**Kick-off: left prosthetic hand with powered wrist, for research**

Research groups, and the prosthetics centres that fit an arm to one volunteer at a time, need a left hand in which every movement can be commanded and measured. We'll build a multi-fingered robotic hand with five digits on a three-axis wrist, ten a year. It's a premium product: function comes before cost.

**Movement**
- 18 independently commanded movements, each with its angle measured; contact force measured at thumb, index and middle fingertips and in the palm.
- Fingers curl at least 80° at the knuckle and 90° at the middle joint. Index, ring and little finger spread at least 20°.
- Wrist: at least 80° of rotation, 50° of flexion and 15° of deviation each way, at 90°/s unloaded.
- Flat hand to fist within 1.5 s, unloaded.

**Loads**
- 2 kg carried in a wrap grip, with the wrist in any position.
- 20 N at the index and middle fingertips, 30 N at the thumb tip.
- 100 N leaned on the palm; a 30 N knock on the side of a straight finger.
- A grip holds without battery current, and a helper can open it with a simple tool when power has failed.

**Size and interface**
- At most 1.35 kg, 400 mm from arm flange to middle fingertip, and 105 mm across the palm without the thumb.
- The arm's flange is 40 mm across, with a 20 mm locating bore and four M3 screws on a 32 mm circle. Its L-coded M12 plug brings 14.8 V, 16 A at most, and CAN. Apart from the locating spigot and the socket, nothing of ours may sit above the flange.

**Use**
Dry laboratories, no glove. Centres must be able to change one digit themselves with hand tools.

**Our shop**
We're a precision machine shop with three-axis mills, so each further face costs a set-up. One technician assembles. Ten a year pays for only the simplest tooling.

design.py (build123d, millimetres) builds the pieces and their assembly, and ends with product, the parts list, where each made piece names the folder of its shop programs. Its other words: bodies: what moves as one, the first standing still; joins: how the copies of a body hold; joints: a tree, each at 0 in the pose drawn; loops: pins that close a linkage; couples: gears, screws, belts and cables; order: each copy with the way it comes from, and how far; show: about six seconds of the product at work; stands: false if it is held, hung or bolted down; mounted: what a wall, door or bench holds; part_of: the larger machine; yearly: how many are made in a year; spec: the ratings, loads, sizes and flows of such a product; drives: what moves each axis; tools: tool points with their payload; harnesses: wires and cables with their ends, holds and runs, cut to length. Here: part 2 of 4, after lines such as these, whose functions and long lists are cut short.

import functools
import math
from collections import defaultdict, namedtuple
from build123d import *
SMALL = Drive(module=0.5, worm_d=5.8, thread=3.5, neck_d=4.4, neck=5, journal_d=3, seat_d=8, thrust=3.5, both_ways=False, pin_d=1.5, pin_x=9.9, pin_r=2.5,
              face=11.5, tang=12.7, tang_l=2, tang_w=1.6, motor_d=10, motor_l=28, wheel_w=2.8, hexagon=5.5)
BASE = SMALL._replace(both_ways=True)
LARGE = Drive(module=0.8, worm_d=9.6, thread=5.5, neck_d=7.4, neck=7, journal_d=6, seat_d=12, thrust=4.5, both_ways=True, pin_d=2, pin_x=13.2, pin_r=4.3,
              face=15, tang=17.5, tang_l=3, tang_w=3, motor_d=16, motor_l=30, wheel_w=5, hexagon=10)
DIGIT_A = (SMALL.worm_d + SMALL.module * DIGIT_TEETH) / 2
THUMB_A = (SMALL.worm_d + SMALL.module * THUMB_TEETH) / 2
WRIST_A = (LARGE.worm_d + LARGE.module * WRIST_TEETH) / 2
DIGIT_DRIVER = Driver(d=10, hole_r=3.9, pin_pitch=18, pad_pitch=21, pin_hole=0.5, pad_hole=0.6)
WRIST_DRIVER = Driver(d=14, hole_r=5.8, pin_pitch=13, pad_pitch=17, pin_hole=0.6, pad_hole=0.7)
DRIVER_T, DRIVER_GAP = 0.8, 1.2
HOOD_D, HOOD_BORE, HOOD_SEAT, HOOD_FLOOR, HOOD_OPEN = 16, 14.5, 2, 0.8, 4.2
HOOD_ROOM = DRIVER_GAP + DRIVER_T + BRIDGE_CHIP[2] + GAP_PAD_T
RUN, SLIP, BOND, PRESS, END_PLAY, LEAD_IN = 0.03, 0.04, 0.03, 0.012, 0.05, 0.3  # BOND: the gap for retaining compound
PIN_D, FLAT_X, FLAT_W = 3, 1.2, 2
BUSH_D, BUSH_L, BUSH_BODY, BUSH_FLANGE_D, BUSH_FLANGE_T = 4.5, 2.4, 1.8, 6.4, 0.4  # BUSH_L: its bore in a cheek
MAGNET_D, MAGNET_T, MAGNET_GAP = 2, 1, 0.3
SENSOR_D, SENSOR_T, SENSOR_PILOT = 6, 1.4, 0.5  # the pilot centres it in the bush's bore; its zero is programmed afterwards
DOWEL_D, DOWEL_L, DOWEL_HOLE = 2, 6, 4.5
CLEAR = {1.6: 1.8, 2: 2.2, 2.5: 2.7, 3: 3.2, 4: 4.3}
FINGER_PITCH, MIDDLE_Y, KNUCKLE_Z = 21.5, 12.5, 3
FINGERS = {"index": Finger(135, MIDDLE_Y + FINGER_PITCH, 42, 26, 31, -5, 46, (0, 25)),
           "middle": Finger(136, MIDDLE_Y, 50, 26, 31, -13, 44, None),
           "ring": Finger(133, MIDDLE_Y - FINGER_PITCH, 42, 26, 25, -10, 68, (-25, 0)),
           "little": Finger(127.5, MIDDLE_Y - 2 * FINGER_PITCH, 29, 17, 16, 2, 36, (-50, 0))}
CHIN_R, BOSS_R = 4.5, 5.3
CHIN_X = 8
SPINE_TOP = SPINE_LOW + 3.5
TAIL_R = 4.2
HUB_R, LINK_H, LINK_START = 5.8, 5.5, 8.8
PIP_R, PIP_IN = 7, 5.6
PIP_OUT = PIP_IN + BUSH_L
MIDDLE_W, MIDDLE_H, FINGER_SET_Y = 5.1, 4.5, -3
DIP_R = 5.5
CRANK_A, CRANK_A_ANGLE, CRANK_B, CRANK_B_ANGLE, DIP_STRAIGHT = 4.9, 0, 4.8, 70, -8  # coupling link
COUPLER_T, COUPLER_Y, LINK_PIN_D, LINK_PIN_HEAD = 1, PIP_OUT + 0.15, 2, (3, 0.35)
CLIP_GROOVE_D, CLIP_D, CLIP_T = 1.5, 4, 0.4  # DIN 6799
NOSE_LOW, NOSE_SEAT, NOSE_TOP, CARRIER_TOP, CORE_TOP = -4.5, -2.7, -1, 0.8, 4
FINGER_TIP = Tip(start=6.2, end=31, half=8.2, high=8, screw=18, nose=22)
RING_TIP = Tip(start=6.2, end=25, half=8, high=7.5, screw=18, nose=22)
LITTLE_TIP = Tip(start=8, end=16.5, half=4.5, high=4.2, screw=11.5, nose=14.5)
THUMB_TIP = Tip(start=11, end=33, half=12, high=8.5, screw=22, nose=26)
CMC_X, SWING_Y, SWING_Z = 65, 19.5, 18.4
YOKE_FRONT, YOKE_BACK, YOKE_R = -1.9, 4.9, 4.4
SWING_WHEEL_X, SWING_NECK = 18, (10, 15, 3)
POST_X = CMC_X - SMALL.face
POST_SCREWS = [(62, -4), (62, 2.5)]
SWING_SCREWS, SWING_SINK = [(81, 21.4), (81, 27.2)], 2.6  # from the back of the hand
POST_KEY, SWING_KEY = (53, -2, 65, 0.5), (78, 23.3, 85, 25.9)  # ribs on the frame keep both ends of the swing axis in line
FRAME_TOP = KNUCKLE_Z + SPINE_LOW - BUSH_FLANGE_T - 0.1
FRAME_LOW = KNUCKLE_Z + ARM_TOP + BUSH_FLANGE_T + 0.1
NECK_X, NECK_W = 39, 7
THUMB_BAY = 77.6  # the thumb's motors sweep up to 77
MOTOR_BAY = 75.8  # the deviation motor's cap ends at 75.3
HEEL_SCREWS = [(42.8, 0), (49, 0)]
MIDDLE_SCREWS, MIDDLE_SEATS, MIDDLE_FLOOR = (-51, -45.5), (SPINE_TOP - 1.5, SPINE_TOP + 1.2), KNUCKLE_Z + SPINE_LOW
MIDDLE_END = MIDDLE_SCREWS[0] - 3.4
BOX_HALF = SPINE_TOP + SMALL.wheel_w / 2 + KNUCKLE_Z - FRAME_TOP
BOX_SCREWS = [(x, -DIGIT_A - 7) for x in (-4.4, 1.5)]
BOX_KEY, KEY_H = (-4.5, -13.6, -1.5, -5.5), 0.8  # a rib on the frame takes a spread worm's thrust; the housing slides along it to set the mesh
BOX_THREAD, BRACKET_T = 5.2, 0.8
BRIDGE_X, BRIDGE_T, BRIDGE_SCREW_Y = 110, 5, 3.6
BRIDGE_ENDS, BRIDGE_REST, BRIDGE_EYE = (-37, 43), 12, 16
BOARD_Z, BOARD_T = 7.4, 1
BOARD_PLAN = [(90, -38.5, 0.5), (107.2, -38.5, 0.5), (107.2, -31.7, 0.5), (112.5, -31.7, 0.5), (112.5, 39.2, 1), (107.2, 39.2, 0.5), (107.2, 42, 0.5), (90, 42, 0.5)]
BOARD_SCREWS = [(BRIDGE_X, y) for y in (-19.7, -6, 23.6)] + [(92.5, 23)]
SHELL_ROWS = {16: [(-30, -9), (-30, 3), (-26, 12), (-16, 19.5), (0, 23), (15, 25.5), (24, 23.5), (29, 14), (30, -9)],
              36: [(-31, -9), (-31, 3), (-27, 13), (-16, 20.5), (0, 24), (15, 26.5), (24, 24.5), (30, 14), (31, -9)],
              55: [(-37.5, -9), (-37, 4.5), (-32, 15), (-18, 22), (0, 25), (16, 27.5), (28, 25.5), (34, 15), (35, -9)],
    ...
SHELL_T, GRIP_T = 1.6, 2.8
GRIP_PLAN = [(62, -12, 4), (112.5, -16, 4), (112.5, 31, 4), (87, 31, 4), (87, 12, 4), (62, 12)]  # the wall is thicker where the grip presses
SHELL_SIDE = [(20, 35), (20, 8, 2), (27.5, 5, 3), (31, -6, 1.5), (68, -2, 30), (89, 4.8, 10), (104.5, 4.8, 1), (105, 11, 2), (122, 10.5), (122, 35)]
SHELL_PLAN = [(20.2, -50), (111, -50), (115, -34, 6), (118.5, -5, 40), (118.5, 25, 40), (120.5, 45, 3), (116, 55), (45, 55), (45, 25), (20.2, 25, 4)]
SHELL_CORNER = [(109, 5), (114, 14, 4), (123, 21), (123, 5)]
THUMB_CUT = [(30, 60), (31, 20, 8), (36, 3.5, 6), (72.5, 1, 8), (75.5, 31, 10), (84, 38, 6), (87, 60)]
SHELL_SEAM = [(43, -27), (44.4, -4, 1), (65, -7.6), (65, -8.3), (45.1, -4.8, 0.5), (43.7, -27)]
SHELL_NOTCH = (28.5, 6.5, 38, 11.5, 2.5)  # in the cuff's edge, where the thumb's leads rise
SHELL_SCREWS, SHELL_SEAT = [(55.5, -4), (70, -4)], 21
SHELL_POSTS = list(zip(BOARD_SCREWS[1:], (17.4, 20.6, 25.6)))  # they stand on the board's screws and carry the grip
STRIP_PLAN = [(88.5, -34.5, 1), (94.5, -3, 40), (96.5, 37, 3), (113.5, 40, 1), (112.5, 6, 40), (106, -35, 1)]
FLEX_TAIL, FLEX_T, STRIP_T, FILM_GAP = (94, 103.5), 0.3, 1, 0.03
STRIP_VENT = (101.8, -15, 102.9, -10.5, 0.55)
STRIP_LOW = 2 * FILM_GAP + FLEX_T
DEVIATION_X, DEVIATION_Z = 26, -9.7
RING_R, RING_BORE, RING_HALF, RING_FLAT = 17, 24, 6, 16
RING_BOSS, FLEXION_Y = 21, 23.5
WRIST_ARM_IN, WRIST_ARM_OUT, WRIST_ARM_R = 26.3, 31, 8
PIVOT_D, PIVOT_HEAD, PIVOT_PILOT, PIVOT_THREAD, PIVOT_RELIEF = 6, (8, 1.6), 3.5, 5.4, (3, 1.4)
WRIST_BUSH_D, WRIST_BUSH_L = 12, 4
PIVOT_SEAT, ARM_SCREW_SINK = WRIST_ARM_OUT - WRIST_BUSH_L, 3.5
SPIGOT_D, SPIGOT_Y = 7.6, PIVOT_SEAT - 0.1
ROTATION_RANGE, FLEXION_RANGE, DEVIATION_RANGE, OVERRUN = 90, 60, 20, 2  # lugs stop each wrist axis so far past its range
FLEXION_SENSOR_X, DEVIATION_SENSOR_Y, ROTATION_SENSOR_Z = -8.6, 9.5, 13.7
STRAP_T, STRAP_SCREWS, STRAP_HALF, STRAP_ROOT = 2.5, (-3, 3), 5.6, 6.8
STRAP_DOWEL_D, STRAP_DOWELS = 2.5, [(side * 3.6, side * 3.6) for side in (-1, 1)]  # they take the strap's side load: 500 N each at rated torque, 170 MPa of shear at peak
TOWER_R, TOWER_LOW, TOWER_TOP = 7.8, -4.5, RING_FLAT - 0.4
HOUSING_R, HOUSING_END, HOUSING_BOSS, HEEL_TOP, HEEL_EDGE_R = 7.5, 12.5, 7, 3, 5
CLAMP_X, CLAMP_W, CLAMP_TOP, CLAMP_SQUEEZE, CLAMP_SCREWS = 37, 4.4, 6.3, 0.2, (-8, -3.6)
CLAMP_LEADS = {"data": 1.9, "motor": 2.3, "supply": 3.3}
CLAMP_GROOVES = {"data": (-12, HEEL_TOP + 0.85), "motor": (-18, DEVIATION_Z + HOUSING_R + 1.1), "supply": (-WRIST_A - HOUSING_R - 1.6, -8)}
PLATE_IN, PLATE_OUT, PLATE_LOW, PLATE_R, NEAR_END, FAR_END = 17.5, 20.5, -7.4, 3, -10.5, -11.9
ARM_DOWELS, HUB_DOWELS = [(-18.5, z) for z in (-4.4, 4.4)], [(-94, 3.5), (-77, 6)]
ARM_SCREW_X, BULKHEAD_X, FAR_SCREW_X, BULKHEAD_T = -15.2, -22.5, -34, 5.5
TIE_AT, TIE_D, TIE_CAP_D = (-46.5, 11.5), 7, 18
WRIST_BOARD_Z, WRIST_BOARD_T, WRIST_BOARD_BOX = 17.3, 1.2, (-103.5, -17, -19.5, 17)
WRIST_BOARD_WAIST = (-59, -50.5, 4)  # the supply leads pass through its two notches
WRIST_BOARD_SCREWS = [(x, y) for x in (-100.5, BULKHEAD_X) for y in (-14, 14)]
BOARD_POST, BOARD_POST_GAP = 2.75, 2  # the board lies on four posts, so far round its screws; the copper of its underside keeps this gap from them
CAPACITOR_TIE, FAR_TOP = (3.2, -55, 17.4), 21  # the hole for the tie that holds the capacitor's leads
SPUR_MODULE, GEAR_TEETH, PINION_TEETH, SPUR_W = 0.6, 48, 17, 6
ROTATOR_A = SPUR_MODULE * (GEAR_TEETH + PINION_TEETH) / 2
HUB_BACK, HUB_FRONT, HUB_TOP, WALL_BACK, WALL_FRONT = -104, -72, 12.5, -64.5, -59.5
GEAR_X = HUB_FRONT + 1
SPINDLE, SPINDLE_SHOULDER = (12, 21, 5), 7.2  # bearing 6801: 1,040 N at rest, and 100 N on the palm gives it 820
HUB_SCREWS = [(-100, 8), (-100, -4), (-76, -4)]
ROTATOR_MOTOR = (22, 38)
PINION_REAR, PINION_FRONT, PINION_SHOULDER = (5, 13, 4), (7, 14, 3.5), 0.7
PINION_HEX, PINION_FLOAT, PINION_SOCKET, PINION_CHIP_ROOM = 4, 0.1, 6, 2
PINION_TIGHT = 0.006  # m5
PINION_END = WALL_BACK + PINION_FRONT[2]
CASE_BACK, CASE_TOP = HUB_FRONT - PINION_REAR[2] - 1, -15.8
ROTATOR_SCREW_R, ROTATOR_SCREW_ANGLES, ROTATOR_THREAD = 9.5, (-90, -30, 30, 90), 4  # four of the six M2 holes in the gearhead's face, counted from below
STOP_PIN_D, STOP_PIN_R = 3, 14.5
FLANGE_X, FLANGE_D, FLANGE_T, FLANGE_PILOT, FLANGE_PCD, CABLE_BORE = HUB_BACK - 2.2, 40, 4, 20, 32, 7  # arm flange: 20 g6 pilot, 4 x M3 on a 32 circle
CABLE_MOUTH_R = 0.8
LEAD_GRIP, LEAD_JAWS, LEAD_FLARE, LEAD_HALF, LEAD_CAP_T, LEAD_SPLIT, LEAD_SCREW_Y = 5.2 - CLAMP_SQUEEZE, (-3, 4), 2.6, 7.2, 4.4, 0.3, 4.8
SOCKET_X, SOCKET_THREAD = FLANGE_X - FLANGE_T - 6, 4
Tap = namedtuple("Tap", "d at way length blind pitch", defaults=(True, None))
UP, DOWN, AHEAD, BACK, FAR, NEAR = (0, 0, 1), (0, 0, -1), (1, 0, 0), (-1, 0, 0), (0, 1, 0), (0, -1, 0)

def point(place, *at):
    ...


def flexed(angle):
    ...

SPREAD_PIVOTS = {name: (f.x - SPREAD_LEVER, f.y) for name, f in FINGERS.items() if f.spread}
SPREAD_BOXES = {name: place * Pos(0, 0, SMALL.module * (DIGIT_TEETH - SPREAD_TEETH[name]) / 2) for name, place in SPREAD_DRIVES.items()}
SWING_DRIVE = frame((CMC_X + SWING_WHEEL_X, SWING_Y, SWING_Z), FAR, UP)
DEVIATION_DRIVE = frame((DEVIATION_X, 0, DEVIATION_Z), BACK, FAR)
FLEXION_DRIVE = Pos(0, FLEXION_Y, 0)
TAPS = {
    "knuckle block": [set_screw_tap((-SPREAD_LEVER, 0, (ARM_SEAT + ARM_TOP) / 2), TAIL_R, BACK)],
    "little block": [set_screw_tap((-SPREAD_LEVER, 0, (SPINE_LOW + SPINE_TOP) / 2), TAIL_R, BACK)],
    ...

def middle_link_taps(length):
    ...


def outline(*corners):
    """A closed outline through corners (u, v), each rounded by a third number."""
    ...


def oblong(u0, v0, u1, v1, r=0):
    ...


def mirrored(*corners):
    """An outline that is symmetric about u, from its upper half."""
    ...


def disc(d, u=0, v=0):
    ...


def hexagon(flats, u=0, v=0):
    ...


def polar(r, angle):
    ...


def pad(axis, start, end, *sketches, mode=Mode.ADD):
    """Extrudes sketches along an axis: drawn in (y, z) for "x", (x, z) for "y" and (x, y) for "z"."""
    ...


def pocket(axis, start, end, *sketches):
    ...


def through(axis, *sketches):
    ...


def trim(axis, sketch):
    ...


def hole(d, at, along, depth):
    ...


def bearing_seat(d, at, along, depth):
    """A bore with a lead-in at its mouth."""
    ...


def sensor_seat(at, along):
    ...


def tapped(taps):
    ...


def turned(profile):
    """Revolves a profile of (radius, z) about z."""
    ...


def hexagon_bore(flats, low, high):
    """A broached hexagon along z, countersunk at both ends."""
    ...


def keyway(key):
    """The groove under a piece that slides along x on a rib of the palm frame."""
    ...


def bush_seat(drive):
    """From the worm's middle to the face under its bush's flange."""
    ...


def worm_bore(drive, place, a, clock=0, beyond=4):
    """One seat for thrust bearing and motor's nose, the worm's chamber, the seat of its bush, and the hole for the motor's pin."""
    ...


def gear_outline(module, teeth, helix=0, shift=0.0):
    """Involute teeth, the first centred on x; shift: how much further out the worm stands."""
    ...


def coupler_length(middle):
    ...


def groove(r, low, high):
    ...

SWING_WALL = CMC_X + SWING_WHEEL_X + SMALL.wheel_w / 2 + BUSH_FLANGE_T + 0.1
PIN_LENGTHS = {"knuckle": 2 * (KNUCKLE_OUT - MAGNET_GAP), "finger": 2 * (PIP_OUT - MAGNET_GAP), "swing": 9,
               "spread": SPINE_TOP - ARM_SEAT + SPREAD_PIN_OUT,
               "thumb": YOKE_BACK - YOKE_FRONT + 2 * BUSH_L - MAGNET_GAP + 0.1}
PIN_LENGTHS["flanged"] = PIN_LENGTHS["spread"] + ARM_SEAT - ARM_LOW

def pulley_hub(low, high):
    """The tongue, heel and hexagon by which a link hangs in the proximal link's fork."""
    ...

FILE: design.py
def make_middle_link(length=FINGERS["index"].middle):
    with BuildPart() as link:
        pad("y", -MIDDLE_W, MIDDLE_W, mirrored((LINK_START, MIDDLE_H), (length + MIDDLE_H, MIDDLE_H, MIDDLE_H)))
        if length > 20:
            pad("z", -MIDDLE_H, MIDDLE_H, oblong(LINK_START, -7, length - 8.4, 7, 1))
            through("z", oblong(LINK_START + 1.6, -3.6, length - 5, 3.6, 2.1))
        pulley_hub(-MIDDLE_H, MIDDLE_H)
        through("y", disc(PIN_D, length))
        tapped(middle_link_taps(length))
    return link.part


def make_short_middle_link():
    return make_middle_link(FINGERS["little"].middle)


def make_middle_cover():
    length = FINGERS["index"].middle
    with BuildPart() as cover:
        pad("z", MIDDLE_H, MIDDLE_H + 1.8, oblong(LINK_START + 1.1, -7, length - 7.6, 7, 1.5))
        fillet(cover.edges().group_by(Axis.Z)[-1], 1.2)
        pad("z", MIDDLE_H - 2, MIDDLE_H, oblong(LINK_START + 1.8, -3.4, length - 8, 3.4, 2))
    return cover.part


def distal_plan(tip, start):
    half = min(tip.half - 1.5, 7)
    return mirrored((start, PIP_OUT, 0.5 * (start > 0)), (tip.start + 1, PIP_OUT, 2), (tip.nose, half, half - 0.2))


def tip_screw_seat(tip):
    through("z", disc(CLEAR[1.6], tip.screw))
    pocket("z", NOSE_LOW, NOSE_SEAT, disc(3.2, tip.screw))


def make_distal_link(tip=FINGER_TIP):
    crank = polar(CRANK_B, CRANK_B_ANGLE)
    with BuildPart() as link:
        pad("z", NOSE_LOW, NOSE_TOP, distal_plan(tip, 0))
        pad("y", -PIP_OUT, PIP_OUT, disc(2 * DIP_R))
        through("z", mirrored((-10, PIP_IN), (tip.screw - 3.5, PIP_IN, min(PIP_IN, tip.screw - 9))))
        pad("y", PIP_IN, PIP_OUT, disc(4.4, *crank))
        through("y", disc(BUSH_D))
        pocket("y", 0, 10, disc(LINK_PIN_D, *crank))
        tip_screw_seat(tip)
    return link.part


def make_short_distal_link():
    return make_distal_link(LITTLE_TIP)


def make_thumb_distal_link():
    with BuildPart() as link:
        pad("z", NOSE_LOW, NOSE_TOP, distal_plan(THUMB_TIP, LINK_START))
        pad("z", NOSE_TOP, 2.5, oblong(LINK_START, -PIP_OUT, THUMB_TIP.start - 0.3, PIP_OUT, 0.5))
        through("z", mirrored((THUMB_TIP.start, PIP_IN, 1.6), (THUMB_TIP.screw - 3.5, PIP_IN, PIP_IN)))
        pulley_hub(NOSE_LOW, 2.5)
        tip_screw_seat(THUMB_TIP)
        tapped(TAPS["thumb distal link"])
    return link.part


def make_coupling_link(middle=FINGERS["index"].middle):
    length = coupler_length(middle)
    with BuildPart() as link:
        pad("z", 0, COUPLER_T, oblong(-2.3, -2.3, length + 2.3, 2.3, 2.3))
        through("z", disc(LINK_PIN_D), disc(LINK_PIN_D, length))
    return link.part


def make_short_coupling_link():
    return make_coupling_link(FINGERS["little"].middle)


CLIP_AT = COUPLER_Y + COUPLER_T + END_PLAY - PIP_IN
LINK_PIN_GROOVE = (CLIP_GROOVE_D / 2, CLIP_AT, CLIP_AT + CLIP_T + END_PLAY)
LINK_PIN_END, LINK_PIN_SEAT, LINK_PIN_JOURNAL = LINK_PIN_GROOVE[2] + 0.8, LINK_PIN_D + PRESS, LINK_PIN_D - RUN
LINK_PIN_PROFILE = [(0, LINK_PIN_END), (LINK_PIN_D / 2 - 0.2, LINK_PIN_END), (LINK_PIN_JOURNAL / 2, LINK_PIN_END - 0.2), (LINK_PIN_JOURNAL / 2, BUSH_L), (LINK_PIN_SEAT / 2, BUSH_L),
                    (LINK_PIN_SEAT / 2, 0), (LINK_PIN_HEAD[0] / 2, 0), (LINK_PIN_HEAD[0] / 2, -LINK_PIN_HEAD[1]), (0, -LINK_PIN_HEAD[1])]


def make_link_pin():
    """Pressed through the cheek from inside the fork, up to its head; a clip keeps the coupling link on. The link's 123 N give 145 MPa at the hole's edge"""
    with BuildPart() as pin:
        turned(LINK_PIN_PROFILE)
        groove(*LINK_PIN_GROOVE)
    return pin.part


def tip_plan(tip, inset=0.0):
    half = tip.half - inset
    return mirrored((tip.start + 0.5 * inset, half, 0.4 * half), (tip.end - 1.2 * inset, half, 0.95 * half))


def tip_dome(tip):
    """The fingertip's bulge, lofted through its contours."""
    rise = [polar(1, angle) for angle in (0, 18, 36, 54, 70, 82)]
    loft([Plane.XY.offset(CARRIER_TOP + (tip.high - CARRIER_TOP) * up) * tip_plan(tip, 0.75 * tip.half * (1 - out)) for out, up in rise])


def tip_plate(tip):
    """The plate on the distal link, with a key that lies in the link's loop."""
    pad("z", NOSE_TOP, CARRIER_TOP, tip_plan(tip, -0.3))
    if tip.half > PIP_IN:
        pad("z", NOSE_TOP - 1.2, NOSE_TOP, mirrored((tip.start + 0.4, PIP_IN - 0.2, 1.5), (tip.screw - 3.7, PIP_IN - 0.2, PIP_IN - 0.2)))


def tip_core(tip, play=0.0):
    return oblong(tip.start + 3 - play, -tip.half / 2 - play, tip.end - 4 + play, tip.half / 2 + play, 3 + play)


def sensor_x(tip):
    return tip.end - 7


def make_finger_carrier(tip=FINGER_TIP):
    with BuildPart() as carrier:
        tip_plate(tip)
        pad("z", CARRIER_TOP, CORE_TOP, tip_core(tip))
        hole(1.25, (tip.screw, 0, NOSE_TOP), UP, CORE_TOP - NOSE_TOP)
        through("z", oblong(sensor_x(tip) + 2.4, -1.7, sensor_x(tip) + 3.4, 1.7))
    return carrier.part


def make_thumb_carrier():
    return make_finger_carrier(THUMB_TIP)


def make_finger_pad(tip=FINGER_TIP):
    with BuildPart() as cushion:
        tip_dome(tip)
        pocket("z", CARRIER_TOP, CORE_TOP + 0.3, tip_core(tip, 0.05))
    return cushion.part


def make_thumb_pad():
    return make_finger_pad(THUMB_TIP)


def make_ring_tip(tip=RING_TIP):
    with BuildPart() as plain:
        tip_plate(tip)
        tip_dome(tip)
        hole(1.25, (tip.screw, 0, NOSE_TOP), UP, 4.5)
    return plain.part


def make_little_tip():
    return make_ring_tip(LITTLE_TIP)


# ---- Thumb base
def make_thumb_yoke():
    """Swings about x, with the CMC worm and its motor on that axis."""
    neck_end, wheel = SWING_NECK[2] - SMALL.face, SWING_WHEEL_X - SMALL.wheel_w / 2
    with BuildPart() as yoke:
        pad("x", neck_end + 0.6, bush_seat(BASE) + 0.8, outline((-5, 5), (-5, -5, 5), (5, -5, 5), (5, 1.8, 3.2), (YOKE_BACK + BUSH_L, 4.2), (YOKE_BACK + BUSH_L, 5)))
        pad("x", -SMALL.face, neck_end, disc(SWING_NECK[0]))
        pad("x", neck_end, neck_end + 0.6, disc(SWING_NECK[0] + 1.2))
        pad("x", 0, wheel, disc(2 * TAIL_R))
        pad("x", wheel, wheel + SMALL.wheel_w, hexagon(SMALL.hexagon - SLIP))
        pad("y", YOKE_BACK, YOKE_BACK + BUSH_L, outline((-YOKE_R, 4), (YOKE_R, 4), (YOKE_R, THUMB_A + YOKE_R, YOKE_R), (-YOKE_R, THUMB_A + YOKE_R, YOKE_R)))
        pad("y", YOKE_FRONT - BUSH_L, YOKE_FRONT, outline((-5, 4), (6, 4), (7.4, THUMB_A + 3, 6), (7.4, THUMB_A + 7, 1), (-5, THUMB_A + 4, 4.4)))
        pocket("z", 2.8, 5, oblong(-6.4, YOKE_FRONT, 7.2, -YOKE_FRONT, 1.6))
        pocket("y", YOKE_FRONT, -YOKE_FRONT, oblong(neck_end, 4.8, 0, 8))
        through("y", disc(BUSH_D, 0, THUMB_A))
        worm_bore(BASE, Pos(0, 0, 0), 0, 180, BUSH_L)
        hole(PIN_D, (wheel + SMALL.wheel_w, 0, 0), BACK, PIN_LENGTHS["swing"] - BUSH_L - BUSH_FLANGE_T - 0.1 + MAGNET_GAP)
        tapped(TAPS["thumb yoke"])
    return yoke.part


def make_thumb_post():
    """Carries the yoke's rear bearing from the side, clear of the swinging motors, and the shell's two screws."""
    front, r = POST_X + SWING_NECK[2] - 0.3, SWING_NECK[1] / 2 + 1.3
    with BuildPart() as post:
        pad("x", POST_X - 1.4, front, disc(2 * r, SWING_Y, SWING_Z), outline((-NECK_W, FRAME_TOP), (3, FRAME_TOP), (3, 14, 3), (SWING_Y, 14), (SWING_Y, SHELL_SEAT), (-NECK_W, SHELL_SEAT)))
        pad("z", SHELL_SEAT - 4, SHELL_SEAT, outline((front, -NECK_W), (SHELL_SCREWS[1][0] + 3, -NECK_W, 3), (SHELL_SCREWS[1][0] + 3, -1, 3), (front, -1)))
        pad("z", FRAME_TOP, FRAME_TOP + 3, outline((front, -NECK_W), (POST_SCREWS[0][0] + 3.2, -NECK_W, 1), (POST_SCREWS[0][0] + 3.2, NECK_W - 1, 1), (front, NECK_W - 1)))
        bearing_seat(SWING_NECK[1], (front, SWING_Y, SWING_Z), BACK, front - POST_X)
        through("x", disc(SWING_NECK[1] - 1.5, SWING_Y, SWING_Z))
        pocket("z", FRAME_TOP, FRAME_TOP + 3, *[disc(CLEAR[2.5], *at) for at in POST_SCREWS])
        through("z", disc(CLEAR[2.5], *POST_SCREWS[0]))
        keyway(POST_KEY)
        tapped(TAPS["thumb post"])
    return post.part


def make_swing_housing():
    x, z, end = CMC_X + SWING_WHEEL_X, SWING_Z - THUMB_A, SWING_Y + bush_seat(BASE) + BUSH_BODY
    with BuildPart() as housing:
        pad("y", SWING_Y - SMALL.face, end, oblong(x - 5, z - 5, x + 5, z + 5))
        pad("x", SWING_WALL, SWING_WALL + BUSH_L, outline((SWING_Y - 5, z + 4), (SWING_Y + 5, z + 4), (SWING_Y + 5, SWING_Z + 5, 5), (SWING_Y - 5, SWING_Z + 5, 5)))
        pad("z", FRAME_TOP, z - 5, oblong(x - 5, SWING_SCREWS[0][1] - 2.4, SWING_KEY[2], end))
        pad("z", BOARD_Z - 4, BOARD_Z, Pos(0, BOARD_SCREWS[-1][1]) * mirrored((x + 4, 2.5), (BOARD_SCREWS[-1][0] + 2.5, 2.5, 2.5)))
        pocket("z", z + 2.8, z + 5, oblong(2 * x - SWING_WALL, SWING_Y - 7.2, SWING_WALL, SWING_Y + 7.2, 1.8))
        through("x", disc(BUSH_D, SWING_Y, SWING_Z))
        worm_bore(BASE, SWING_DRIVE, THUMB_A)
        keyway(SWING_KEY)
        tapped(TAPS["swing housing"])
    return housing.part


# ---- Palm
def make_spread_housing():
    with BuildPart() as housing:
        pad("y", -BOX_HALF, BOX_HALF, outline((CHIN_X, CHIN_R - DIGIT_A), (-5.9, CHIN_R - DIGIT_A), (-7, 5 - DIGIT_A), (-SMALL.face, 5 - DIGIT_A), (-SMALL.face, -5 - DIGIT_A, 1),
                                              (-7, BOX_SCREWS[0][1] - 2.2, 2), (3, BOX_SCREWS[0][1] - 2.2, 2), (CHIN_X, -4.3 - DIGIT_A, 1)))
        pocket("z", -15, 0, *[outline((4, side * BOX_HALF), (CHIN_X, side * 4.2), (CHIN_X, side * BOX_HALF)) for side in (-1, 1)])
        pocket("z", 2.8 - DIGIT_A, 0, oblong(-6.4, -1.9, 6.4, 1.9, 1.1))
        for side in (-1, 1):
            pocket("y", side * (BOX_HALF - KEY_H - 0.1), side * BOX_HALF, oblong(BOX_KEY[0] - SLIP / 2, BOX_KEY[1] - 0.5, BOX_KEY[2] + SLIP / 2, 0, 1.2))
        through("y", *[disc(CLEAR[2], *at) for at in BOX_SCREWS])
        worm_bore(SMALL, Pos(0, 0, 0), DIGIT_A)
    return housing.part


def make_sensor_bracket(longer=0.0):
    (left, low), (right, _) = screws = [(x, z - longer) for x, z in BOX_SCREWS]
    with BuildPart() as bracket:
        pad("z", 0, BRACKET_T, outline((left - 2.3, low - 2.2, 2), (right + 2.3, low - 2.2, 2), (right + 2.3, low + 3, 2), (3.2, -7, 4), (3.2, 3.2, 3.2), (-3.2, 3.2, 3.2), (-3.2, -7, 4), (left - 2.3, low + 3, 2)))
        through("z", disc(BUSH_D + 0.1), *[disc(CLEAR[2], *at) for at in screws])
    return bracket.part


def make_long_sensor_bracket():
    return make_sensor_bracket(THUMB_A - DIGIT_A)


def make_palm_frame():
    (ix, iy), (rx, ry), (lx, ly) = SPREAD_PIVOTS.values()
    r, mx, middle = 3.8, FINGERS["middle"].x + MIDDLE_SCREWS[1] + 2.5, Pos(FINGERS["middle"].x, MIDDLE_Y)
    with BuildPart() as palm:
        pad("z", FRAME_LOW, FRAME_TOP, outline(
            (NECK_X, NECK_W, 1), (NECK_X, -NECK_W, 1), (MOTOR_BAY, -NECK_W, 1.6), (MOTOR_BAY, -24.3, 1.6), (61.5, -24.3, 1), (61.5, -37.5, 2), (72, -37.5, 3), (76, ly - r, 6), (lx + r, ly - r, r), (lx + r, ly + r, 3.4),
            (lx, ly + r + 1, 2.1), (lx, ry - r - 2, 2.1), (rx + r, ry - r, 3.4), (rx + r, ry + r, 3.4), (rx - 1, ry + r + 1, 2.1), (rx - 1, 4.8, 2.1), (rx + 3, 4.8, 2), (mx, MIDDLE_Y - 2.5, 2), (mx, MIDDLE_Y + 3, 2),
            (ix + 2.8, MIDDLE_Y + 7.7, 2), (ix - 1, MIDDLE_Y + 7.7, 2.1), (ix - 1, iy - r - 1, 2.1), (ix + r, iy - r, 3.4), (ix + r, iy + r, r), (THUMB_BAY, iy + r, 3), (THUMB_BAY, 13, 3), (72, NECK_W, 4)))
        pocket("z", FRAME_LOW, FRAME_TOP - BOX_THREAD, oblong(55, -45, MOTOR_BAY, -20))
        pad("z", FRAME_TOP, FRAME_TOP + KEY_H, oblong(*POST_KEY, 1.2), oblong(*SWING_KEY, 1.2))
        for name, place in SPREAD_BOXES.items():
            (x0, x1), (y0, y1) = map(sorted, zip(*[point(place, x, 0, z)[:2] for x, z in (BOX_KEY[:2], BOX_KEY[2:])]))
            low = FRAME_TOP if name == "little" else FRAME_LOW - KEY_H
            pad("z", low, low + KEY_H, oblong(x0, y0, x1, y1, 1.2))
        pad("z", FRAME_TOP, MIDDLE_FLOOR, middle * mirrored((MIDDLE_END, TAIL_R, 1), (MIDDLE_SCREWS[1], TAIL_R, 1), (MIDDLE_SCREWS[1] + 2.2, 2.2, 1)))
        pad("z", FRAME_TOP, MIDDLE_FLOOR + 1.5, middle * mirrored((MIDDLE_END + 1.4, 6, 0.5), (MIDDLE_SCREWS[1] - 0.8, 6, 0.5)))
        pocket("z", MIDDLE_FLOOR, 10, middle * mirrored((MIDDLE_END, TAIL_R + SLIP / 2), (0, TAIL_R + SLIP / 2)))
        pocket("z", FRAME_TOP - 2.3, FRAME_TOP, middle * oblong(MIDDLE_SCREWS[1] - 0.8, TAIL_R + 0.1, 0, 12, 1.6))  # the way of a driver's leads
        through("z", *[disc(BUSH_D, *at) for at in SPREAD_PIVOTS.values()], *[disc(CLEAR[2.5], *at) for at in SWING_SCREWS])
        pocket("z", FRAME_LOW, FRAME_LOW + SWING_SINK, *[disc(4.8, *at) for at in SWING_SCREWS])
        tapped(TAPS["palm frame"])
    return palm.part


def make_palm_bridge():
    """Stands on the middle finger's spine and carries the controller and the front of the shell."""
    foot, low, (near, far) = KNUCKLE_Z + SPINE_TOP, BOARD_Z - 4, BRIDGE_ENDS
    with BuildPart() as bridge:
        pad("x", BRIDGE_X - BRIDGE_T / 2, BRIDGE_X + BRIDGE_T / 2, outline(
            (near, low, 1), (MIDDLE_Y - 9, low), (MIDDLE_Y - 6, foot), (MIDDLE_Y + 6, foot), (MIDDLE_Y + 9, low), (far, low, 1), (far, BRIDGE_EYE + 2.5), (far - 3.5, BRIDGE_EYE + 2.5),
            (far - 3.5, BOARD_Z - 1.5, 1.6), (far - 6.5, BOARD_Z - 1.5, 1.6), (far - 8, BOARD_Z),
            (near + 7.5, BOARD_Z), (near + 6, BOARD_Z - 1.5, 1.6), (near + 3, BOARD_Z - 1.5, 1.6), (near + 3, BRIDGE_REST), (near, BRIDGE_REST)))
        for y in (MIDDLE_Y - BRIDGE_SCREW_Y, MIDDLE_Y + BRIDGE_SCREW_Y):
            through("z", disc(CLEAR[2], BRIDGE_X, y))
            pocket("z", foot + 2, BOARD_Z, disc(4, BRIDGE_X, y))
        tapped(TAPS["palm bridge"])
    return bridge.part


@functools.cache
def skin(inner, outer):
    """A layer that follows the shell's outer face, between two distances from it."""
    stations, sections = list(SHELL_ROWS), []
    rails = [Edge.make_spline([Vector(x, *at) for x, at in zip(stations, rail)], parameters=stations).geom_adaptor() for rail in zip(*SHELL_ROWS.values())]
    for x in range(stations[0], stations[-1] + 1, 6):
        curve = Edge.make_spline([Vector(rail.Value(x)) for rail in rails], parameters=list(range(len(rails)))).geom_adaptor()
        spots = [(Vector(curve.Value(k / 3)), Vector(curve.DN(k / 3, 1)).normalized()) for k in range(3 * len(rails) - 2)]
        a, b = [Edge.make_spline([at + Vector(0, -along.Z, along.Y) * d for at, along in spots], parameters=list(range(len(spots)))) for d in (inner, outer)]
        sections.append(Wire([a, Edge.make_line(a @ 1, b @ 1), b, Edge.make_line(b @ 0, a @ 0)]))
    return Solid.make_loft(sections)


def make_palm_shell():
    with BuildPart() as seam:
        add(skin(-0.5, 1))
        trim("z", outline(*SHELL_SEAM))
    with BuildPart() as grip:
        add(skin(-GRIP_T, -SHELL_T / 2))
        trim("z", outline(*GRIP_PLAN))
    with BuildPart() as shell:
        add(skin(-SHELL_T, 0))
        add(grip.part)
        trim("y", outline(*SHELL_SIDE))
        trim("z", outline(*SHELL_PLAN))
        through("z", outline(*THUMB_CUT), oblong(*SHELL_NOTCH))
        pocket("y", 36, 60, outline(*SHELL_CORNER))
        add(seam.part, mode=Mode.SUBTRACT)
        pocket("x", 0, POST_X, disc(SMALL.motor_d + 1.2, SWING_Y, SWING_Z))  # room for the thumb's CMC motor
        for at, top in zip(SHELL_SCREWS, (23.7, 25.1)):
            pad("z", SHELL_SEAT, top, disc(6, *at))
            through("z", disc(CLEAR[2], *at))
            pocket("z", SHELL_SEAT + 1.5, 40, disc(4.2, *at))
        pad("y", BRIDGE_ENDS[1], 46.2, disc(5, BRIDGE_X, BRIDGE_EYE))
        pocket("y", 40, 50, disc(CLEAR[2], BRIDGE_X, BRIDGE_EYE))
        pocket("y", BRIDGE_ENDS[1] + 3, 50, disc(4.2, BRIDGE_X, BRIDGE_EYE))
        pad("z", BRIDGE_REST, 15.2, disc(3, BRIDGE_X, BRIDGE_ENDS[0] + 1.5))
        for at, top in SHELL_POSTS:
            pad("z", BOARD_Z + BOARD_T + SCREW_HEADS["ISO4762"][2][1], top, disc(3.6, *at))
    return shell.part


def make_palm_strip():
    with BuildPart() as strip:
        add(skin(STRIP_LOW, STRIP_LOW + STRIP_T))
        trim("z", outline(*STRIP_PLAN))
        through("z", oblong(*STRIP_VENT))
    return strip.part


def motor_pins(driver):
    return [polar(driver.hole_r, 180 - driver.pin_pitch * (k - 3.5)) for k in range(8)]


def driver_pads(driver):
    return [polar(driver.hole_r, driver.pad_pitch * k) for k in (-1, 0, 1)]


def make_motor_driver(driver=DIGIT_DRIVER):
    with BuildPart() as board:
        pad("z", 0, DRIVER_T, disc(driver.d))
        through("z", *[disc(driver.pin_hole, *at) for at in motor_pins(driver)], *[disc(driver.pad_hole, *at) for at in driver_pads(driver)])
    return board.part


def make_wrist_driver():
    return make_motor_driver(WRIST_DRIVER)


HOOD_PROFILE = [(0, HOOD_SEAT), (HOOD_D / 2, HOOD_SEAT), (HOOD_D / 2, LEAD_IN - HOOD_ROOM - HOOD_FLOOR), (HOOD_D / 2 - LEAD_IN, -HOOD_ROOM - HOOD_FLOOR), (0, -HOOD_ROOM - HOOD_FLOOR)]


def make_driver_cap():
    """Heat sink and guard of a wrist driver, with z = 0 at the motor's tail; it is cut away where the leads leave."""
    with BuildPart() as cap:
        turned(HOOD_PROFILE)
        pocket("z", -HOOD_ROOM, HOOD_SEAT, disc(HOOD_BORE))
        pocket("z", -10, -DRIVER_GAP - DRIVER_T, oblong(HOOD_OPEN, -HOOD_D, HOOD_D, HOOD_D))
    return cap.part


def make_hand_controller():
    with BuildPart() as board:
        pad("z", 0, BOARD_T, outline(*BOARD_PLAN))
        through("z", *[disc(CLEAR[2], *at) for at in BOARD_SCREWS])
    return board.part


def make_wrist_board():
    (back, _, front, half), (start, end, waist) = WRIST_BOARD_BOX, WRIST_BOARD_WAIST
    with BuildPart() as board:
        pad("z", 0, WRIST_BOARD_T, mirrored((back, half, 1), (start, half, 1), (start, waist, 1), (end, waist, 1), (end, half, 1), (front, half, 1)))
        through("z", *[disc(CLEAR[2], *at) for at in WRIST_BOARD_SCREWS])
    return board.part

# ---- Wrist
def make_wrist_heel():
    """The hand's side of the deviation joint: bearing tower, worm housing and a channel for the palm frame."""
    x = DEVIATION_X
    with BuildPart() as heel:
        pad("x", x - HOUSING_END, x + LARGE.face, outline((-WRIST_A - HOUSING_R, DEVIATION_Z + HOUSING_R, HEEL_EDGE_R), (-WRIST_A - HOUSING_R, DEVIATION_Z - HOUSING_R, HOUSING_R),
                                                                       (HOUSING_R - WRIST_A, DEVIATION_Z - HOUSING_R, 1), (HOUSING_R - WRIST_A, DEVIATION_Z + HOUSING_R)))
        pad("x", x - bush_seat(LARGE) - BUSH_BODY, x, disc(HOUSING_BOSS, -WRIST_A, DEVIATION_Z))
        pad("z", TOWER_LOW, HEEL_TOP, outline((x - TOWER_R, -WRIST_A, 1), (x + LARGE.face, -WRIST_A), (x + LARGE.face, -NECK_W), (52, -NECK_W, 1), (52, NECK_W + 2.5, 1), (36, NECK_W + 2.5, 4), (31, 12.8, 3), (x - TOWER_R, 12.8, 6)))
        pad("z", TOWER_LOW, TOWER_TOP, disc(2 * TOWER_R, x))
        pocket("z", TOWER_LOW, FRAME_TOP, oblong(NECK_X - 0.8, -NECK_W - SLIP, 60, NECK_W + SLIP, 1.6))
        pocket("y", -12.2, 0, oblong(x - 10.4, DEVIATION_Z - 3.3, x + 10.4, DEVIATION_Z + 3.3, 3.2))
        through("z", disc(WRIST_BUSH_D - 2, x))
        bearing_seat(WRIST_BUSH_D, (x, 0, TOWER_LOW), UP, WRIST_BUSH_L)
        bearing_seat(WRIST_BUSH_D, (x, 0, TOWER_TOP), DOWN, WRIST_BUSH_L)
        sensor_seat((x, DEVIATION_SENSOR_Y, TOWER_LOW), UP)
        through("z", *[disc(CLEAR[3], *at) for at in HEEL_SCREWS])
        worm_bore(LARGE, DEVIATION_DRIVE, WRIST_A, 90)
        tapped(TAPS["wrist heel"])
    return heel.part


def make_cable_clamp():
    """Grips the three leads where they reach the heel."""
    top, side = DEVIATION_Z + HOUSING_R, -WRIST_A - HOUSING_R
    with BuildPart() as clamp:
        pad("x", CLAMP_X - CLAMP_W / 2, CLAMP_X + CLAMP_W / 2, outline((-1.2, HEEL_TOP), (-1.2, CLAMP_TOP), (-17, CLAMP_TOP, 4), (side - 4.8, -3.5, 4), (side - 4.8, -11.3, 2), (side - 0.1, -11.3),
                                                                       (side - 0.1, top + 0.1, HEEL_EDGE_R + 0.1), (-WRIST_A - 0.1, top + 0.1), (-WRIST_A - 0.1, HEEL_TOP)))
        through("x", disc(2.4, -WRIST_A, HEEL_TOP))
        for lead, floor in (("data", HEEL_TOP), ("motor", top)):
            d, (y, _) = CLAMP_LEADS[lead], CLAMP_GROOVES[lead]
            through("x", oblong(y - d / 2, floor - 3, y + d / 2, floor + d - CLAMP_SQUEEZE, d / 2))
        d, (_, z) = CLAMP_LEADS["supply"], CLAMP_GROOVES["supply"]
        through("x", oblong(side - d + CLAMP_SQUEEZE, z - d / 2, side + 3, z + d / 2, d / 2))
        through("z", *[disc(CLEAR[2], CLAMP_X, y) for y in CLAMP_SCREWS])
    return clamp.part


def make_wrist_ring():
    """The gimbal between flexion and deviation; the CAN pair passes through it."""
    x, seat = DEVIATION_X, DEVIATION_Z - LARGE.wheel_w / 2
    with BuildPart() as ring:
        pad("x", -RING_HALF, RING_HALF, disc(2 * RING_R))
        trim("z", mirrored((-RING_HALF, RING_R - 1.4), (RING_HALF, RING_R - 1.4)))
        pad("y", -RING_BOSS - 1.4, RING_BOSS, disc(2 * RING_HALF))
        pad("y", RING_BOSS, RING_BOSS + LARGE.wheel_w, hexagon(LARGE.hexagon - SLIP))
        pad("y", -SPIGOT_Y, SPIGOT_Y, disc(SPIGOT_D))
        # Flexion ends where a lug meets the end of a forearm plate, deviation where a lug meets the heel's worm housing
        lug, stop = 2.5, FLEXION_RANGE + OVERRUN
        u, _, v = point(flexed(-stop), FAR_END + lug, 0, 8)
        pad("y", RING_HALF, RING_R - 2, oblong(u - lug, 0, u + lug, v + lug))
        pad("y", RING_R - 2, RING_BOSS - 0.5, oblong(u - lug, -lug, u + lug, v + lug, lug))
        u, _, v = point(flexed(stop), NEAR_END - PLATE_R, 0, PLATE_LOW + PLATE_R)
        for start, end, r in ((-RING_BOSS - 1.4, 2 - RING_R, 1), (2 - RING_R, -RING_HALF, 0)):
            pad("y", start, end, oblong(u + PLATE_R, v - 1.5, u + PLATE_R + 3.4, 0, r))
        u, v, _ = point(Rot(0, 0, DEVIATION_RANGE + OVERRUN), 7.5, HOUSING_R - WRIST_A + lug, 0)
        pad("z", -RING_R, seat, oblong(x - u - lug, v - lug, x + u + lug, v + lug, lug))
        pad("z", -RING_R, seat, outline((0, -2), (13, -2, 6), (21, -6.5, 6), (x + 6.5, -6.5, 6.5), (x + 6.5, 6.5, 6.5), (20, 6.5, 6), (12, 9, 6), (0, 9)))
        pad("z", seat, seat + LARGE.wheel_w, hexagon(LARGE.hexagon - SLIP, x))
        pad("z", seat, TOWER_LOW, disc(SPIGOT_D, x))
        pocket("x", -RING_HALF, RING_HALF, disc(RING_BORE))
        pocket("z", RING_FLAT, 20, oblong(-10, -10, 10, 10))
        pocket("z", 6.5, 20, *[oblong(-3.5, side * 6.8, 3.5, side * 13, 1.6) for side in (-1, 1)])
        for side in (-1, 1):
            bearing_seat(PIVOT_D, (0, side * SPIGOT_Y, 0), (0, -side, 0), PIVOT_PILOT)
        bearing_seat(PIVOT_D, (x, 0, TOWER_LOW), DOWN, PIVOT_PILOT)
        pocket("z", 0, RING_FLAT, *[disc(STRAP_DOWEL_D, *at) for at in STRAP_DOWELS])
        tapped(TAPS["wrist ring"])
    return ring.part


def make_ring_strap():
    with BuildPart() as strap:
        pad("z", RING_FLAT, RING_FLAT + STRAP_T, mirrored((-RING_HALF - 0.5, STRAP_ROOT, 1.5), (RING_HALF + 1, STRAP_ROOT, 6), (RING_HALF + 7, STRAP_HALF, 6), (DEVIATION_X + STRAP_HALF, STRAP_HALF, STRAP_HALF)))
        pad("z", TOWER_TOP, RING_FLAT, disc(SPIGOT_D, DEVIATION_X))
        through("z", disc(PIVOT_D, DEVIATION_X), *[disc(CLEAR[2.5], x) for x in STRAP_SCREWS], *[disc(STRAP_DOWEL_D, *at) for at in STRAP_DOWELS])
    return strap.part


PIVOT_SHANKS = {"flexion": WRIST_ARM_OUT - SPIGOT_Y + PIVOT_PILOT, "deviation": RING_FLAT + STRAP_T - TOWER_LOW + PIVOT_PILOT}
PIVOT_SOCKET = (3, 2.4)


def pivot_profile(kind):
    """A shoulder screw, tightened on its shoulder: the head ends at z = 0, the shank points to +z."""
    shank, (head, high) = PIVOT_SHANKS[kind], PIVOT_HEAD
    end, r = shank + PIVOT_THREAD, (PIVOT_D - RUN) / 2
    return [(0, end), (1.5, end), (2, end - 0.5), (2, shank), (r - 0.3, shank), (r, shank - 0.3), (r, 0), (head / 2, 0), (head / 2, -0.6), (head / 2 - 1.4, -high), (0, -high)]


def pivot_relief(kind):
    return PIVOT_RELIEF[0] / 2, PIVOT_SHANKS[kind], PIVOT_SHANKS[kind] + PIVOT_RELIEF[1]


def make_flexion_pivot(kind="flexion"):
    with BuildPart() as pivot:
        turned(pivot_profile(kind))
        groove(*pivot_relief(kind))
        pocket("z", -PIVOT_HEAD[1], PIVOT_SOCKET[1] - PIVOT_HEAD[1], hexagon(PIVOT_SOCKET[0]))
    return pivot.part


def make_deviation_pivot():
    return make_flexion_pivot("deviation")


WRIST_BUSH_PROFILE = [(PIVOT_D / 2, 0), (WRIST_BUSH_D / 2 - LEAD_IN, 0), ((WRIST_BUSH_D - BOND) / 2, -LEAD_IN), ((WRIST_BUSH_D - BOND) / 2, END_PLAY - WRIST_BUSH_L),
                      (PIVOT_D / 2, END_PLAY - WRIST_BUSH_L)]
SPACER_L = HUB_FRONT - HUB_BACK - 2 * SPINDLE[2]
SPACER_PROFILE = [(SPINDLE[0] / 2 + 0.05, SPACER_L), (SPINDLE_SHOULDER, SPACER_L), (SPINDLE_SHOULDER, 0), (SPINDLE[0] / 2 + 0.05, 0)]


def make_wrist_bush():
    """Bonded in, with z = 0 on the floor of its seat; 100 N on the palm presses it with 40 MPa at most."""
    with BuildPart() as bush:
        turned(WRIST_BUSH_PROFILE)
    return bush.part


def make_bearing_spacer():
    """Takes the spindle nut's clamping force from inner ring to inner ring, past the balls; it is longer than the housing's shoulder by the end play."""
    with BuildPart() as spacer:
        turned(SPACER_PROFILE)
    return spacer.part


def wrist_arm(side, end, screws):
    r = WRIST_ARM_R
    pad("y", side * WRIST_ARM_IN, side * WRIST_ARM_OUT, mirrored((end, r - 1, 2), (-6, r, 20), (r, r, r)))
    pad("y", side * PLATE_OUT, side * WRIST_ARM_IN, oblong(end, 1 - r, -12, r - 1, 2))
    bearing_seat(WRIST_BUSH_D, (0, side * WRIST_ARM_OUT, 0), (0, -side, 0), WRIST_BUSH_L)
    pocket("y", side * PLATE_OUT, side * (PLATE_OUT + DOWEL_HOLE), *[disc(DOWEL_D, *at) for at in ARM_DOWELS])
    through("y", disc(WRIST_BUSH_D - 1.5), *[disc(CLEAR[3], x) for x in screws])
    pocket("y", side * (WRIST_ARM_OUT - ARM_SCREW_SINK), side * WRIST_ARM_OUT, *[disc(6, x) for x in screws if x != BULKHEAD_X])


def make_wrist_arm():
    with BuildPart() as arm:
        wrist_arm(-1, BULKHEAD_X - 3.5, (ARM_SCREW_X, BULKHEAD_X))
        sensor_seat((FLEXION_SENSOR_X, -WRIST_ARM_IN, 0), NEAR)
        fillet(arm.faces().sort_by(Axis.Y)[0].outer_wire().edges(), 1)
    return arm.part


def make_drive_arm():
    """The far arm, in one with the flexion worm's housing."""
    with BuildPart() as arm:
        pad("x", 0, bush_seat(LARGE) + BUSH_BODY, disc(HOUSING_BOSS, FLEXION_Y, -WRIST_A))
        pad("x", -LARGE.face, HOUSING_END, outline((FLEXION_Y - HOUSING_R, HOUSING_R - WRIST_A, HOUSING_R), (FLEXION_Y - HOUSING_R, -HOUSING_R - WRIST_A, HOUSING_R),
                                                                (WRIST_ARM_OUT, -HOUSING_R - WRIST_A, HOUSING_R), (WRIST_ARM_OUT, HOUSING_R - WRIST_A)))
        pad("y", WRIST_ARM_IN, WRIST_ARM_OUT, oblong(-LARGE.face, -10, WRIST_ARM_R, 0))
        pad("y", PLATE_OUT, WRIST_ARM_IN, oblong(-LARGE.face, -10, -12, 0))
        pad("y", FLEXION_Y - HOUSING_R, WRIST_ARM_IN, oblong(-LARGE.face, -WRIST_A, -12, HOUSING_R - WRIST_A))
        wrist_arm(1, FAR_SCREW_X - 4.5, (ARM_SCREW_X, BULKHEAD_X, FAR_SCREW_X))
        pocket("y", 10, WRIST_ARM_IN, oblong(-9.8, -12.2, 9.8, 0, 1.6))
        pocket("x", -50, -LARGE.face, oblong(10, -10, 40, 1 - WRIST_ARM_R))
        worm_bore(LARGE, FLEXION_DRIVE, WRIST_A)
    return arm.part


def plate_holes():
    through("y", disc(CLEAR[3], BULKHEAD_X), disc(CLEAR[4], *TIE_AT), *[disc(CLEAR[3], *at) for at in HUB_SCREWS], oblong(-70, -2, -59, 14, 3))
    through("y", *[disc(DOWEL_D, *at) for at in ARM_DOWELS + HUB_DOWELS])


def make_near_plate():
    with BuildPart() as plate:
        pad("y", -PLATE_OUT, -PLATE_IN, outline((HUB_BACK, PLATE_LOW, 2), (NEAR_END, PLATE_LOW, PLATE_R), (NEAR_END, -PLATE_LOW, PLATE_R), (-31.5, -PLATE_LOW, 2.1), (-28, 24, 4), (-66, 24, 10), (HUB_BACK, WRIST_BOARD_Z, 3)))
        pad("y", -PLATE_OUT - 2, -PLATE_OUT, outline((-38.6, -5, 2), (-34.2, -5, 2), (-28.6, 22, 2), (-33, 22, 2)))  # stiffening rib along the front edge
        fillet(plate.faces().sort_by(Axis.Y)[0].edges(), 1)
        plate_holes()
        tapped(TAPS["near plate"])
    return plate.part


def make_far_plate():
    with BuildPart() as plate:
        pad("y", PLATE_IN, PLATE_OUT, outline((HUB_BACK, PLATE_LOW, 2), (FAR_END, PLATE_LOW, PLATE_R), (FAR_END, 15.5, 2), (-19.5, 15.5, 1), (-23, 10.5, 2.1), (-25.3, FAR_TOP, 2), (-66, FAR_TOP, 10), (HUB_BACK, WRIST_BOARD_Z, 3)))
        through("y", disc(*CAPACITOR_TIE))
        plate_holes()
        tapped(TAPS["far plate"])
    return plate.part


def make_bulkhead():
    with BuildPart() as bulkhead:
        pad("x", BULKHEAD_X - BULKHEAD_T / 2, BULKHEAD_X + BULKHEAD_T / 2, Rot(0, 0, 90) * mirrored((PLATE_LOW, PLATE_IN), (WRIST_BOARD_Z, PLATE_IN), (WRIST_BOARD_Z, 11.4), (4, 11.4, 2.1), (3, 6, 1), (-3, 6, 3)))
        tapped(TAPS["bulkhead"])
    return bulkhead.part


TIE_PROFILE = [(0, PLATE_IN), (TIE_D / 2 - 0.3, PLATE_IN), (TIE_D / 2, PLATE_IN - 0.3), (TIE_D / 2, 0.3 - PLATE_IN), (TIE_D / 2 - 0.3, -PLATE_IN), (0, -PLATE_IN)]
CAP_PROFILE = [(0, 3.2), (6.3, 3.2), (6.8, 2.7), (6.8, 1.6), (TIE_CAP_D / 2 - 0.5, 1.6), (TIE_CAP_D / 2, 1.1), (TIE_CAP_D / 2, 0), (0, 0)]
CAP_RECESS = (9, 2.2)


def make_cross_tie():
    with BuildPart() as tie:
        turned(TIE_PROFILE)
        tapped(TAPS["cross tie"])
    return tie.part


def make_tie_cap():
    with BuildPart() as cap:
        turned(CAP_PROFILE)
        through("z", disc(CLEAR[4]))
        hole(CAP_RECESS[0], (0, 0, CAP_PROFILE[0][1]), DOWN, CAP_RECESS[1])
    return cap.part


def lead_jaw(low, high):
    """Half of the battery leads' clamp; its bore flares toward the spindle."""
    (back, front), r = LEAD_JAWS, LEAD_GRIP / 2
    pad("z", low, high, oblong(back, -LEAD_HALF, front, LEAD_HALF, 2))
    revolve(outline((back, 0), (back, r + 0.8), (back + LEAD_FLARE, r, 3), (front - 0.6, r, 1), (front, r + 0.4), (front, 0)), Axis.X, mode=Mode.SUBTRACT)
    through("z", *[disc(CLEAR[2], 0, side * LEAD_SCREW_Y) for side in (-1, 1)])


def make_lead_saddle():
    with BuildPart() as saddle:
        lead_jaw(LEAD_SPLIT, TIE_AT[1] - 2.4)
        through("y", disc(TIE_D, 0, TIE_AT[1]))
    return saddle.part


def make_lead_cap():
    with BuildPart() as cap:
        lead_jaw(-LEAD_CAP_T, LEAD_SPLIT)
    return cap.part


ROTATOR_SCREWS = [(v, -ROTATOR_A - u) for u, v in (polar(ROTATOR_SCREW_R, angle) for angle in ROTATOR_SCREW_ANGLES)]


def make_rotator_housing():
    (x, y), lug_top = WRIST_BOARD_SCREWS[1], ROTATION_SENSOR_Z + SENSOR_D / 2
    with BuildPart() as housing:
        pad("x", HUB_BACK, WALL_FRONT, Rot(0, 0, 90) * mirrored((-ROTATOR_A - ROTATOR_MOTOR[0] / 2, 8.6, 6), (-8, PLATE_IN, 6), (WRIST_BOARD_Z, PLATE_IN)))
        trim("y", outline((HUB_BACK, -13), (CASE_BACK, -13, 3.1), (CASE_BACK, -40), (WALL_FRONT, -40), (WALL_FRONT, -11), (WALL_BACK, -11),
                          (WALL_BACK, CASE_TOP, 2.1), (HUB_FRONT, CASE_TOP, 2.1), (HUB_FRONT, 30), (HUB_BACK, 30)))
        pocket("z", HUB_TOP, 20, oblong(x + BOARD_POST, -20, HUB_FRONT, 20), oblong(HUB_BACK + 2, BOARD_POST - y, HUB_FRONT, y - BOARD_POST, 2.1))
        pocket("z", lug_top, 20, oblong(HUB_BACK, BOARD_POST - y, x + BOARD_POST, y - BOARD_POST))
        pocket("x", HUB_BACK, HUB_FRONT, disc(SPINDLE[1] - 2))
        bearing_seat(SPINDLE[1], (HUB_BACK, 0, 0), AHEAD, SPINDLE[2])
        bearing_seat(SPINDLE[1], (HUB_FRONT, 0, 0), BACK, SPINDLE[2] + END_PLAY)
        bearing_seat(PINION_FRONT[1], (WALL_FRONT, 0, -ROTATOR_A), BACK, WALL_FRONT - HUB_FRONT)
        bearing_seat(PINION_REAR[1], (HUB_FRONT, 0, -ROTATOR_A), BACK, PINION_REAR[2])
        through("x", disc(PINION_REAR[1] - 2, 0, -ROTATOR_A), *[disc(CLEAR[2], *at) for at in ROTATOR_SCREWS])
        sensor_seat((HUB_BACK, 0, ROTATION_SENSOR_Z), AHEAD)
        lug = polar(STOP_PIN_R, ROTATION_RANGE + OVERRUN - 90)[1] + STOP_PIN_D / 2
        pad("x", FLANGE_X + 0.3, HUB_BACK, *[oblong(side * (STOP_PIN_R - 2), lug, side * PLATE_IN, lug + 4, 0.5) for side in (-1, 1)])
        for side in (-1, 1):
            pocket("y", side * PLATE_IN, side * (PLATE_IN - DOWEL_HOLE), *[disc(DOWEL_D, *at) for at in HUB_DOWELS])
        tapped(TAPS["rotator housing"])
    return housing.part


COUPLER_HEX = (HUB_FRONT - FLANGE_X - 0.5, GEAR_X + SPUR_W - FLANGE_X - 0.5)  # the gear bears on the inner ring, and the nut on the gear
COUPLER_END = COUPLER_HEX[1] + 5.8
COUPLER_PROFILE = [(0, COUPLER_END), (4.5, COUPLER_END), (5, COUPLER_END - 0.5), (5, COUPLER_HEX[1]), (SPINDLE[0] / 2 - 0.3, COUPLER_HEX[1]), (SPINDLE[0] / 2, COUPLER_HEX[1] - 0.3),
                   (SPINDLE[0] / 2, HUB_BACK - FLANGE_X), (SPINDLE_SHOULDER, HUB_BACK - FLANGE_X), (SPINDLE_SHOULDER, 0), (FLANGE_D / 2 - 0.4, 0), (FLANGE_D / 2, -0.4), (FLANGE_D / 2, 0.4 - FLANGE_T), (FLANGE_D / 2 - 0.4, -FLANGE_T),
                   (FLANGE_PILOT / 2 - 0.01, -FLANGE_T), (FLANGE_PILOT / 2 - 0.01, SOCKET_X - FLANGE_X + 0.4), (FLANGE_PILOT / 2 - 0.4, SOCKET_X - FLANGE_X), (0, SOCKET_X - FLANGE_X)]
COUPLER_RELIEF = (4.45, COUPLER_HEX[1], COUPLER_HEX[1] + 1.5)
COUPLER_PINS = [(DOWEL_D, FLANGE_PCD / 2, 0), (STOP_PIN_D, 0, -STOP_PIN_R)]
SOCKET_TAP = Tap(12, (0, 0, SOCKET_X - FLANGE_X), UP, 5.5, True, 1)


def make_coupler():
    """The flange to the arm and the hollow spindle that the wrist turns on."""
    with BuildPart() as flats:
        pad("z", *COUPLER_HEX, disc(SPINDLE[0] + 2))
        through("z", hexagon(LARGE.hexagon - SLIP))
    with BuildPart() as coupler:
        turned(COUPLER_PROFILE)
        groove(*COUPLER_RELIEF)
        add(flats.part, mode=Mode.SUBTRACT)
        through("z", disc(CABLE_BORE), *[disc(*pin) for pin in COUPLER_PINS])
        fillet(coupler.faces().sort_by(Axis.Z)[-1].inner_wires()[0].edges(), CABLE_MOUTH_R)
        tapped(TAPS["coupler"] + [SOCKET_TAP])
    return coupler.part


def make_rotator_gear():
    with BuildPart() as gear:
        pad("z", 0, SPUR_W, gear_outline(SPUR_MODULE, GEAR_TEETH))
        pad("z", HUB_FRONT - GEAR_X, 0, disc(2 * SPINDLE_SHOULDER))
        hexagon_bore(LARGE.hexagon, HUB_FRONT - GEAR_X, SPUR_W)
    return gear.part


PINION_JOURNALS = [(PINION_FRONT[0] + PINION_TIGHT, WALL_BACK - GEAR_X, PINION_END - GEAR_X), (PINION_REAR[0] + PINION_TIGHT, HUB_FRONT - GEAR_X, HUB_FRONT - PINION_REAR[2] - GEAR_X)]  # diameter, shoulder, end


def pinion_profile(rim):
    """Both journals and their shoulders, with a body of radius rim between them."""
    front, rear = [[(0, end), (d / 2 - LEAD_IN, end), (d / 2, end - math.copysign(LEAD_IN, end)), (d / 2, shoulder), (d / 2 + PINION_SHOULDER, shoulder), (d / 2 + PINION_SHOULDER, face), (rim, face)]
                   for (d, shoulder, end), face in zip(PINION_JOURNALS, (SPUR_W, 0))]
    return front + rear[::-1]


def make_rotator_pinion():
    end = PINION_END - GEAR_X
    with BuildPart() as pinion:
        turned(pinion_profile(PINION_HEX / 2))
        pad("z", 0, SPUR_W, gear_outline(SPUR_MODULE, PINION_TEETH))
        hole(PINION_HEX, (0, 0, end), DOWN, PINION_SOCKET + PINION_CHIP_ROOM)
        pocket("z", end - PINION_SOCKET, end, hexagon(PINION_HEX))
    return pinion.part


# ---- Bought parts
def make_ring(bore, outside, width):
    with BuildPart() as ring:
        pad("z", 0, width, disc(outside))
        if bore:
            through("z", disc(bore))
    return ring.part


def make_inner_ring(bore, outside, width):
    return make_ring(bore, bore + 0.32 * (outside - bore), width)


def make_outer_ring(bore, outside, width):
    return make_ring(bore + 0.32 * (outside - bore) + 0.1, outside, width)


def make_shaft_washer(drive):
    return make_ring(drive.journal_d, drive.seat_d - 0.2, 0.3 * drive.thrust)


def make_housing_washer(drive):
    """A thrust bearing's standing washer, with the ball cage."""
    with BuildPart() as washer:
        pad("z", 0.3 * drive.thrust, 0.7 * drive.thrust, disc(drive.seat_d - 0.5))
        pad("z", 0.7 * drive.thrust, drive.thrust, disc(drive.seat_d))
        through("z", disc(drive.journal_d + 0.2))
    return washer.part


def motor_tail(tail, driver):
    """Three phases, three Hall signals and their supply; the driver stands on the pins' collars. The wrist's motors have a spigot for its cap."""
    if driver == WRIST_DRIVER:
        pad("z", tail, tail + HOOD_SEAT, disc(HOOD_BORE - BOND))
    pad("z", tail - DRIVER_GAP, tail, *[disc(driver.pin_hole + 0.2, *at) for at in motor_pins(driver)])
    pad("z", tail - DRIVER_GAP - DRIVER_T, tail, *[disc(driver.pin_hole - 0.1, *at) for at in motor_pins(driver)])
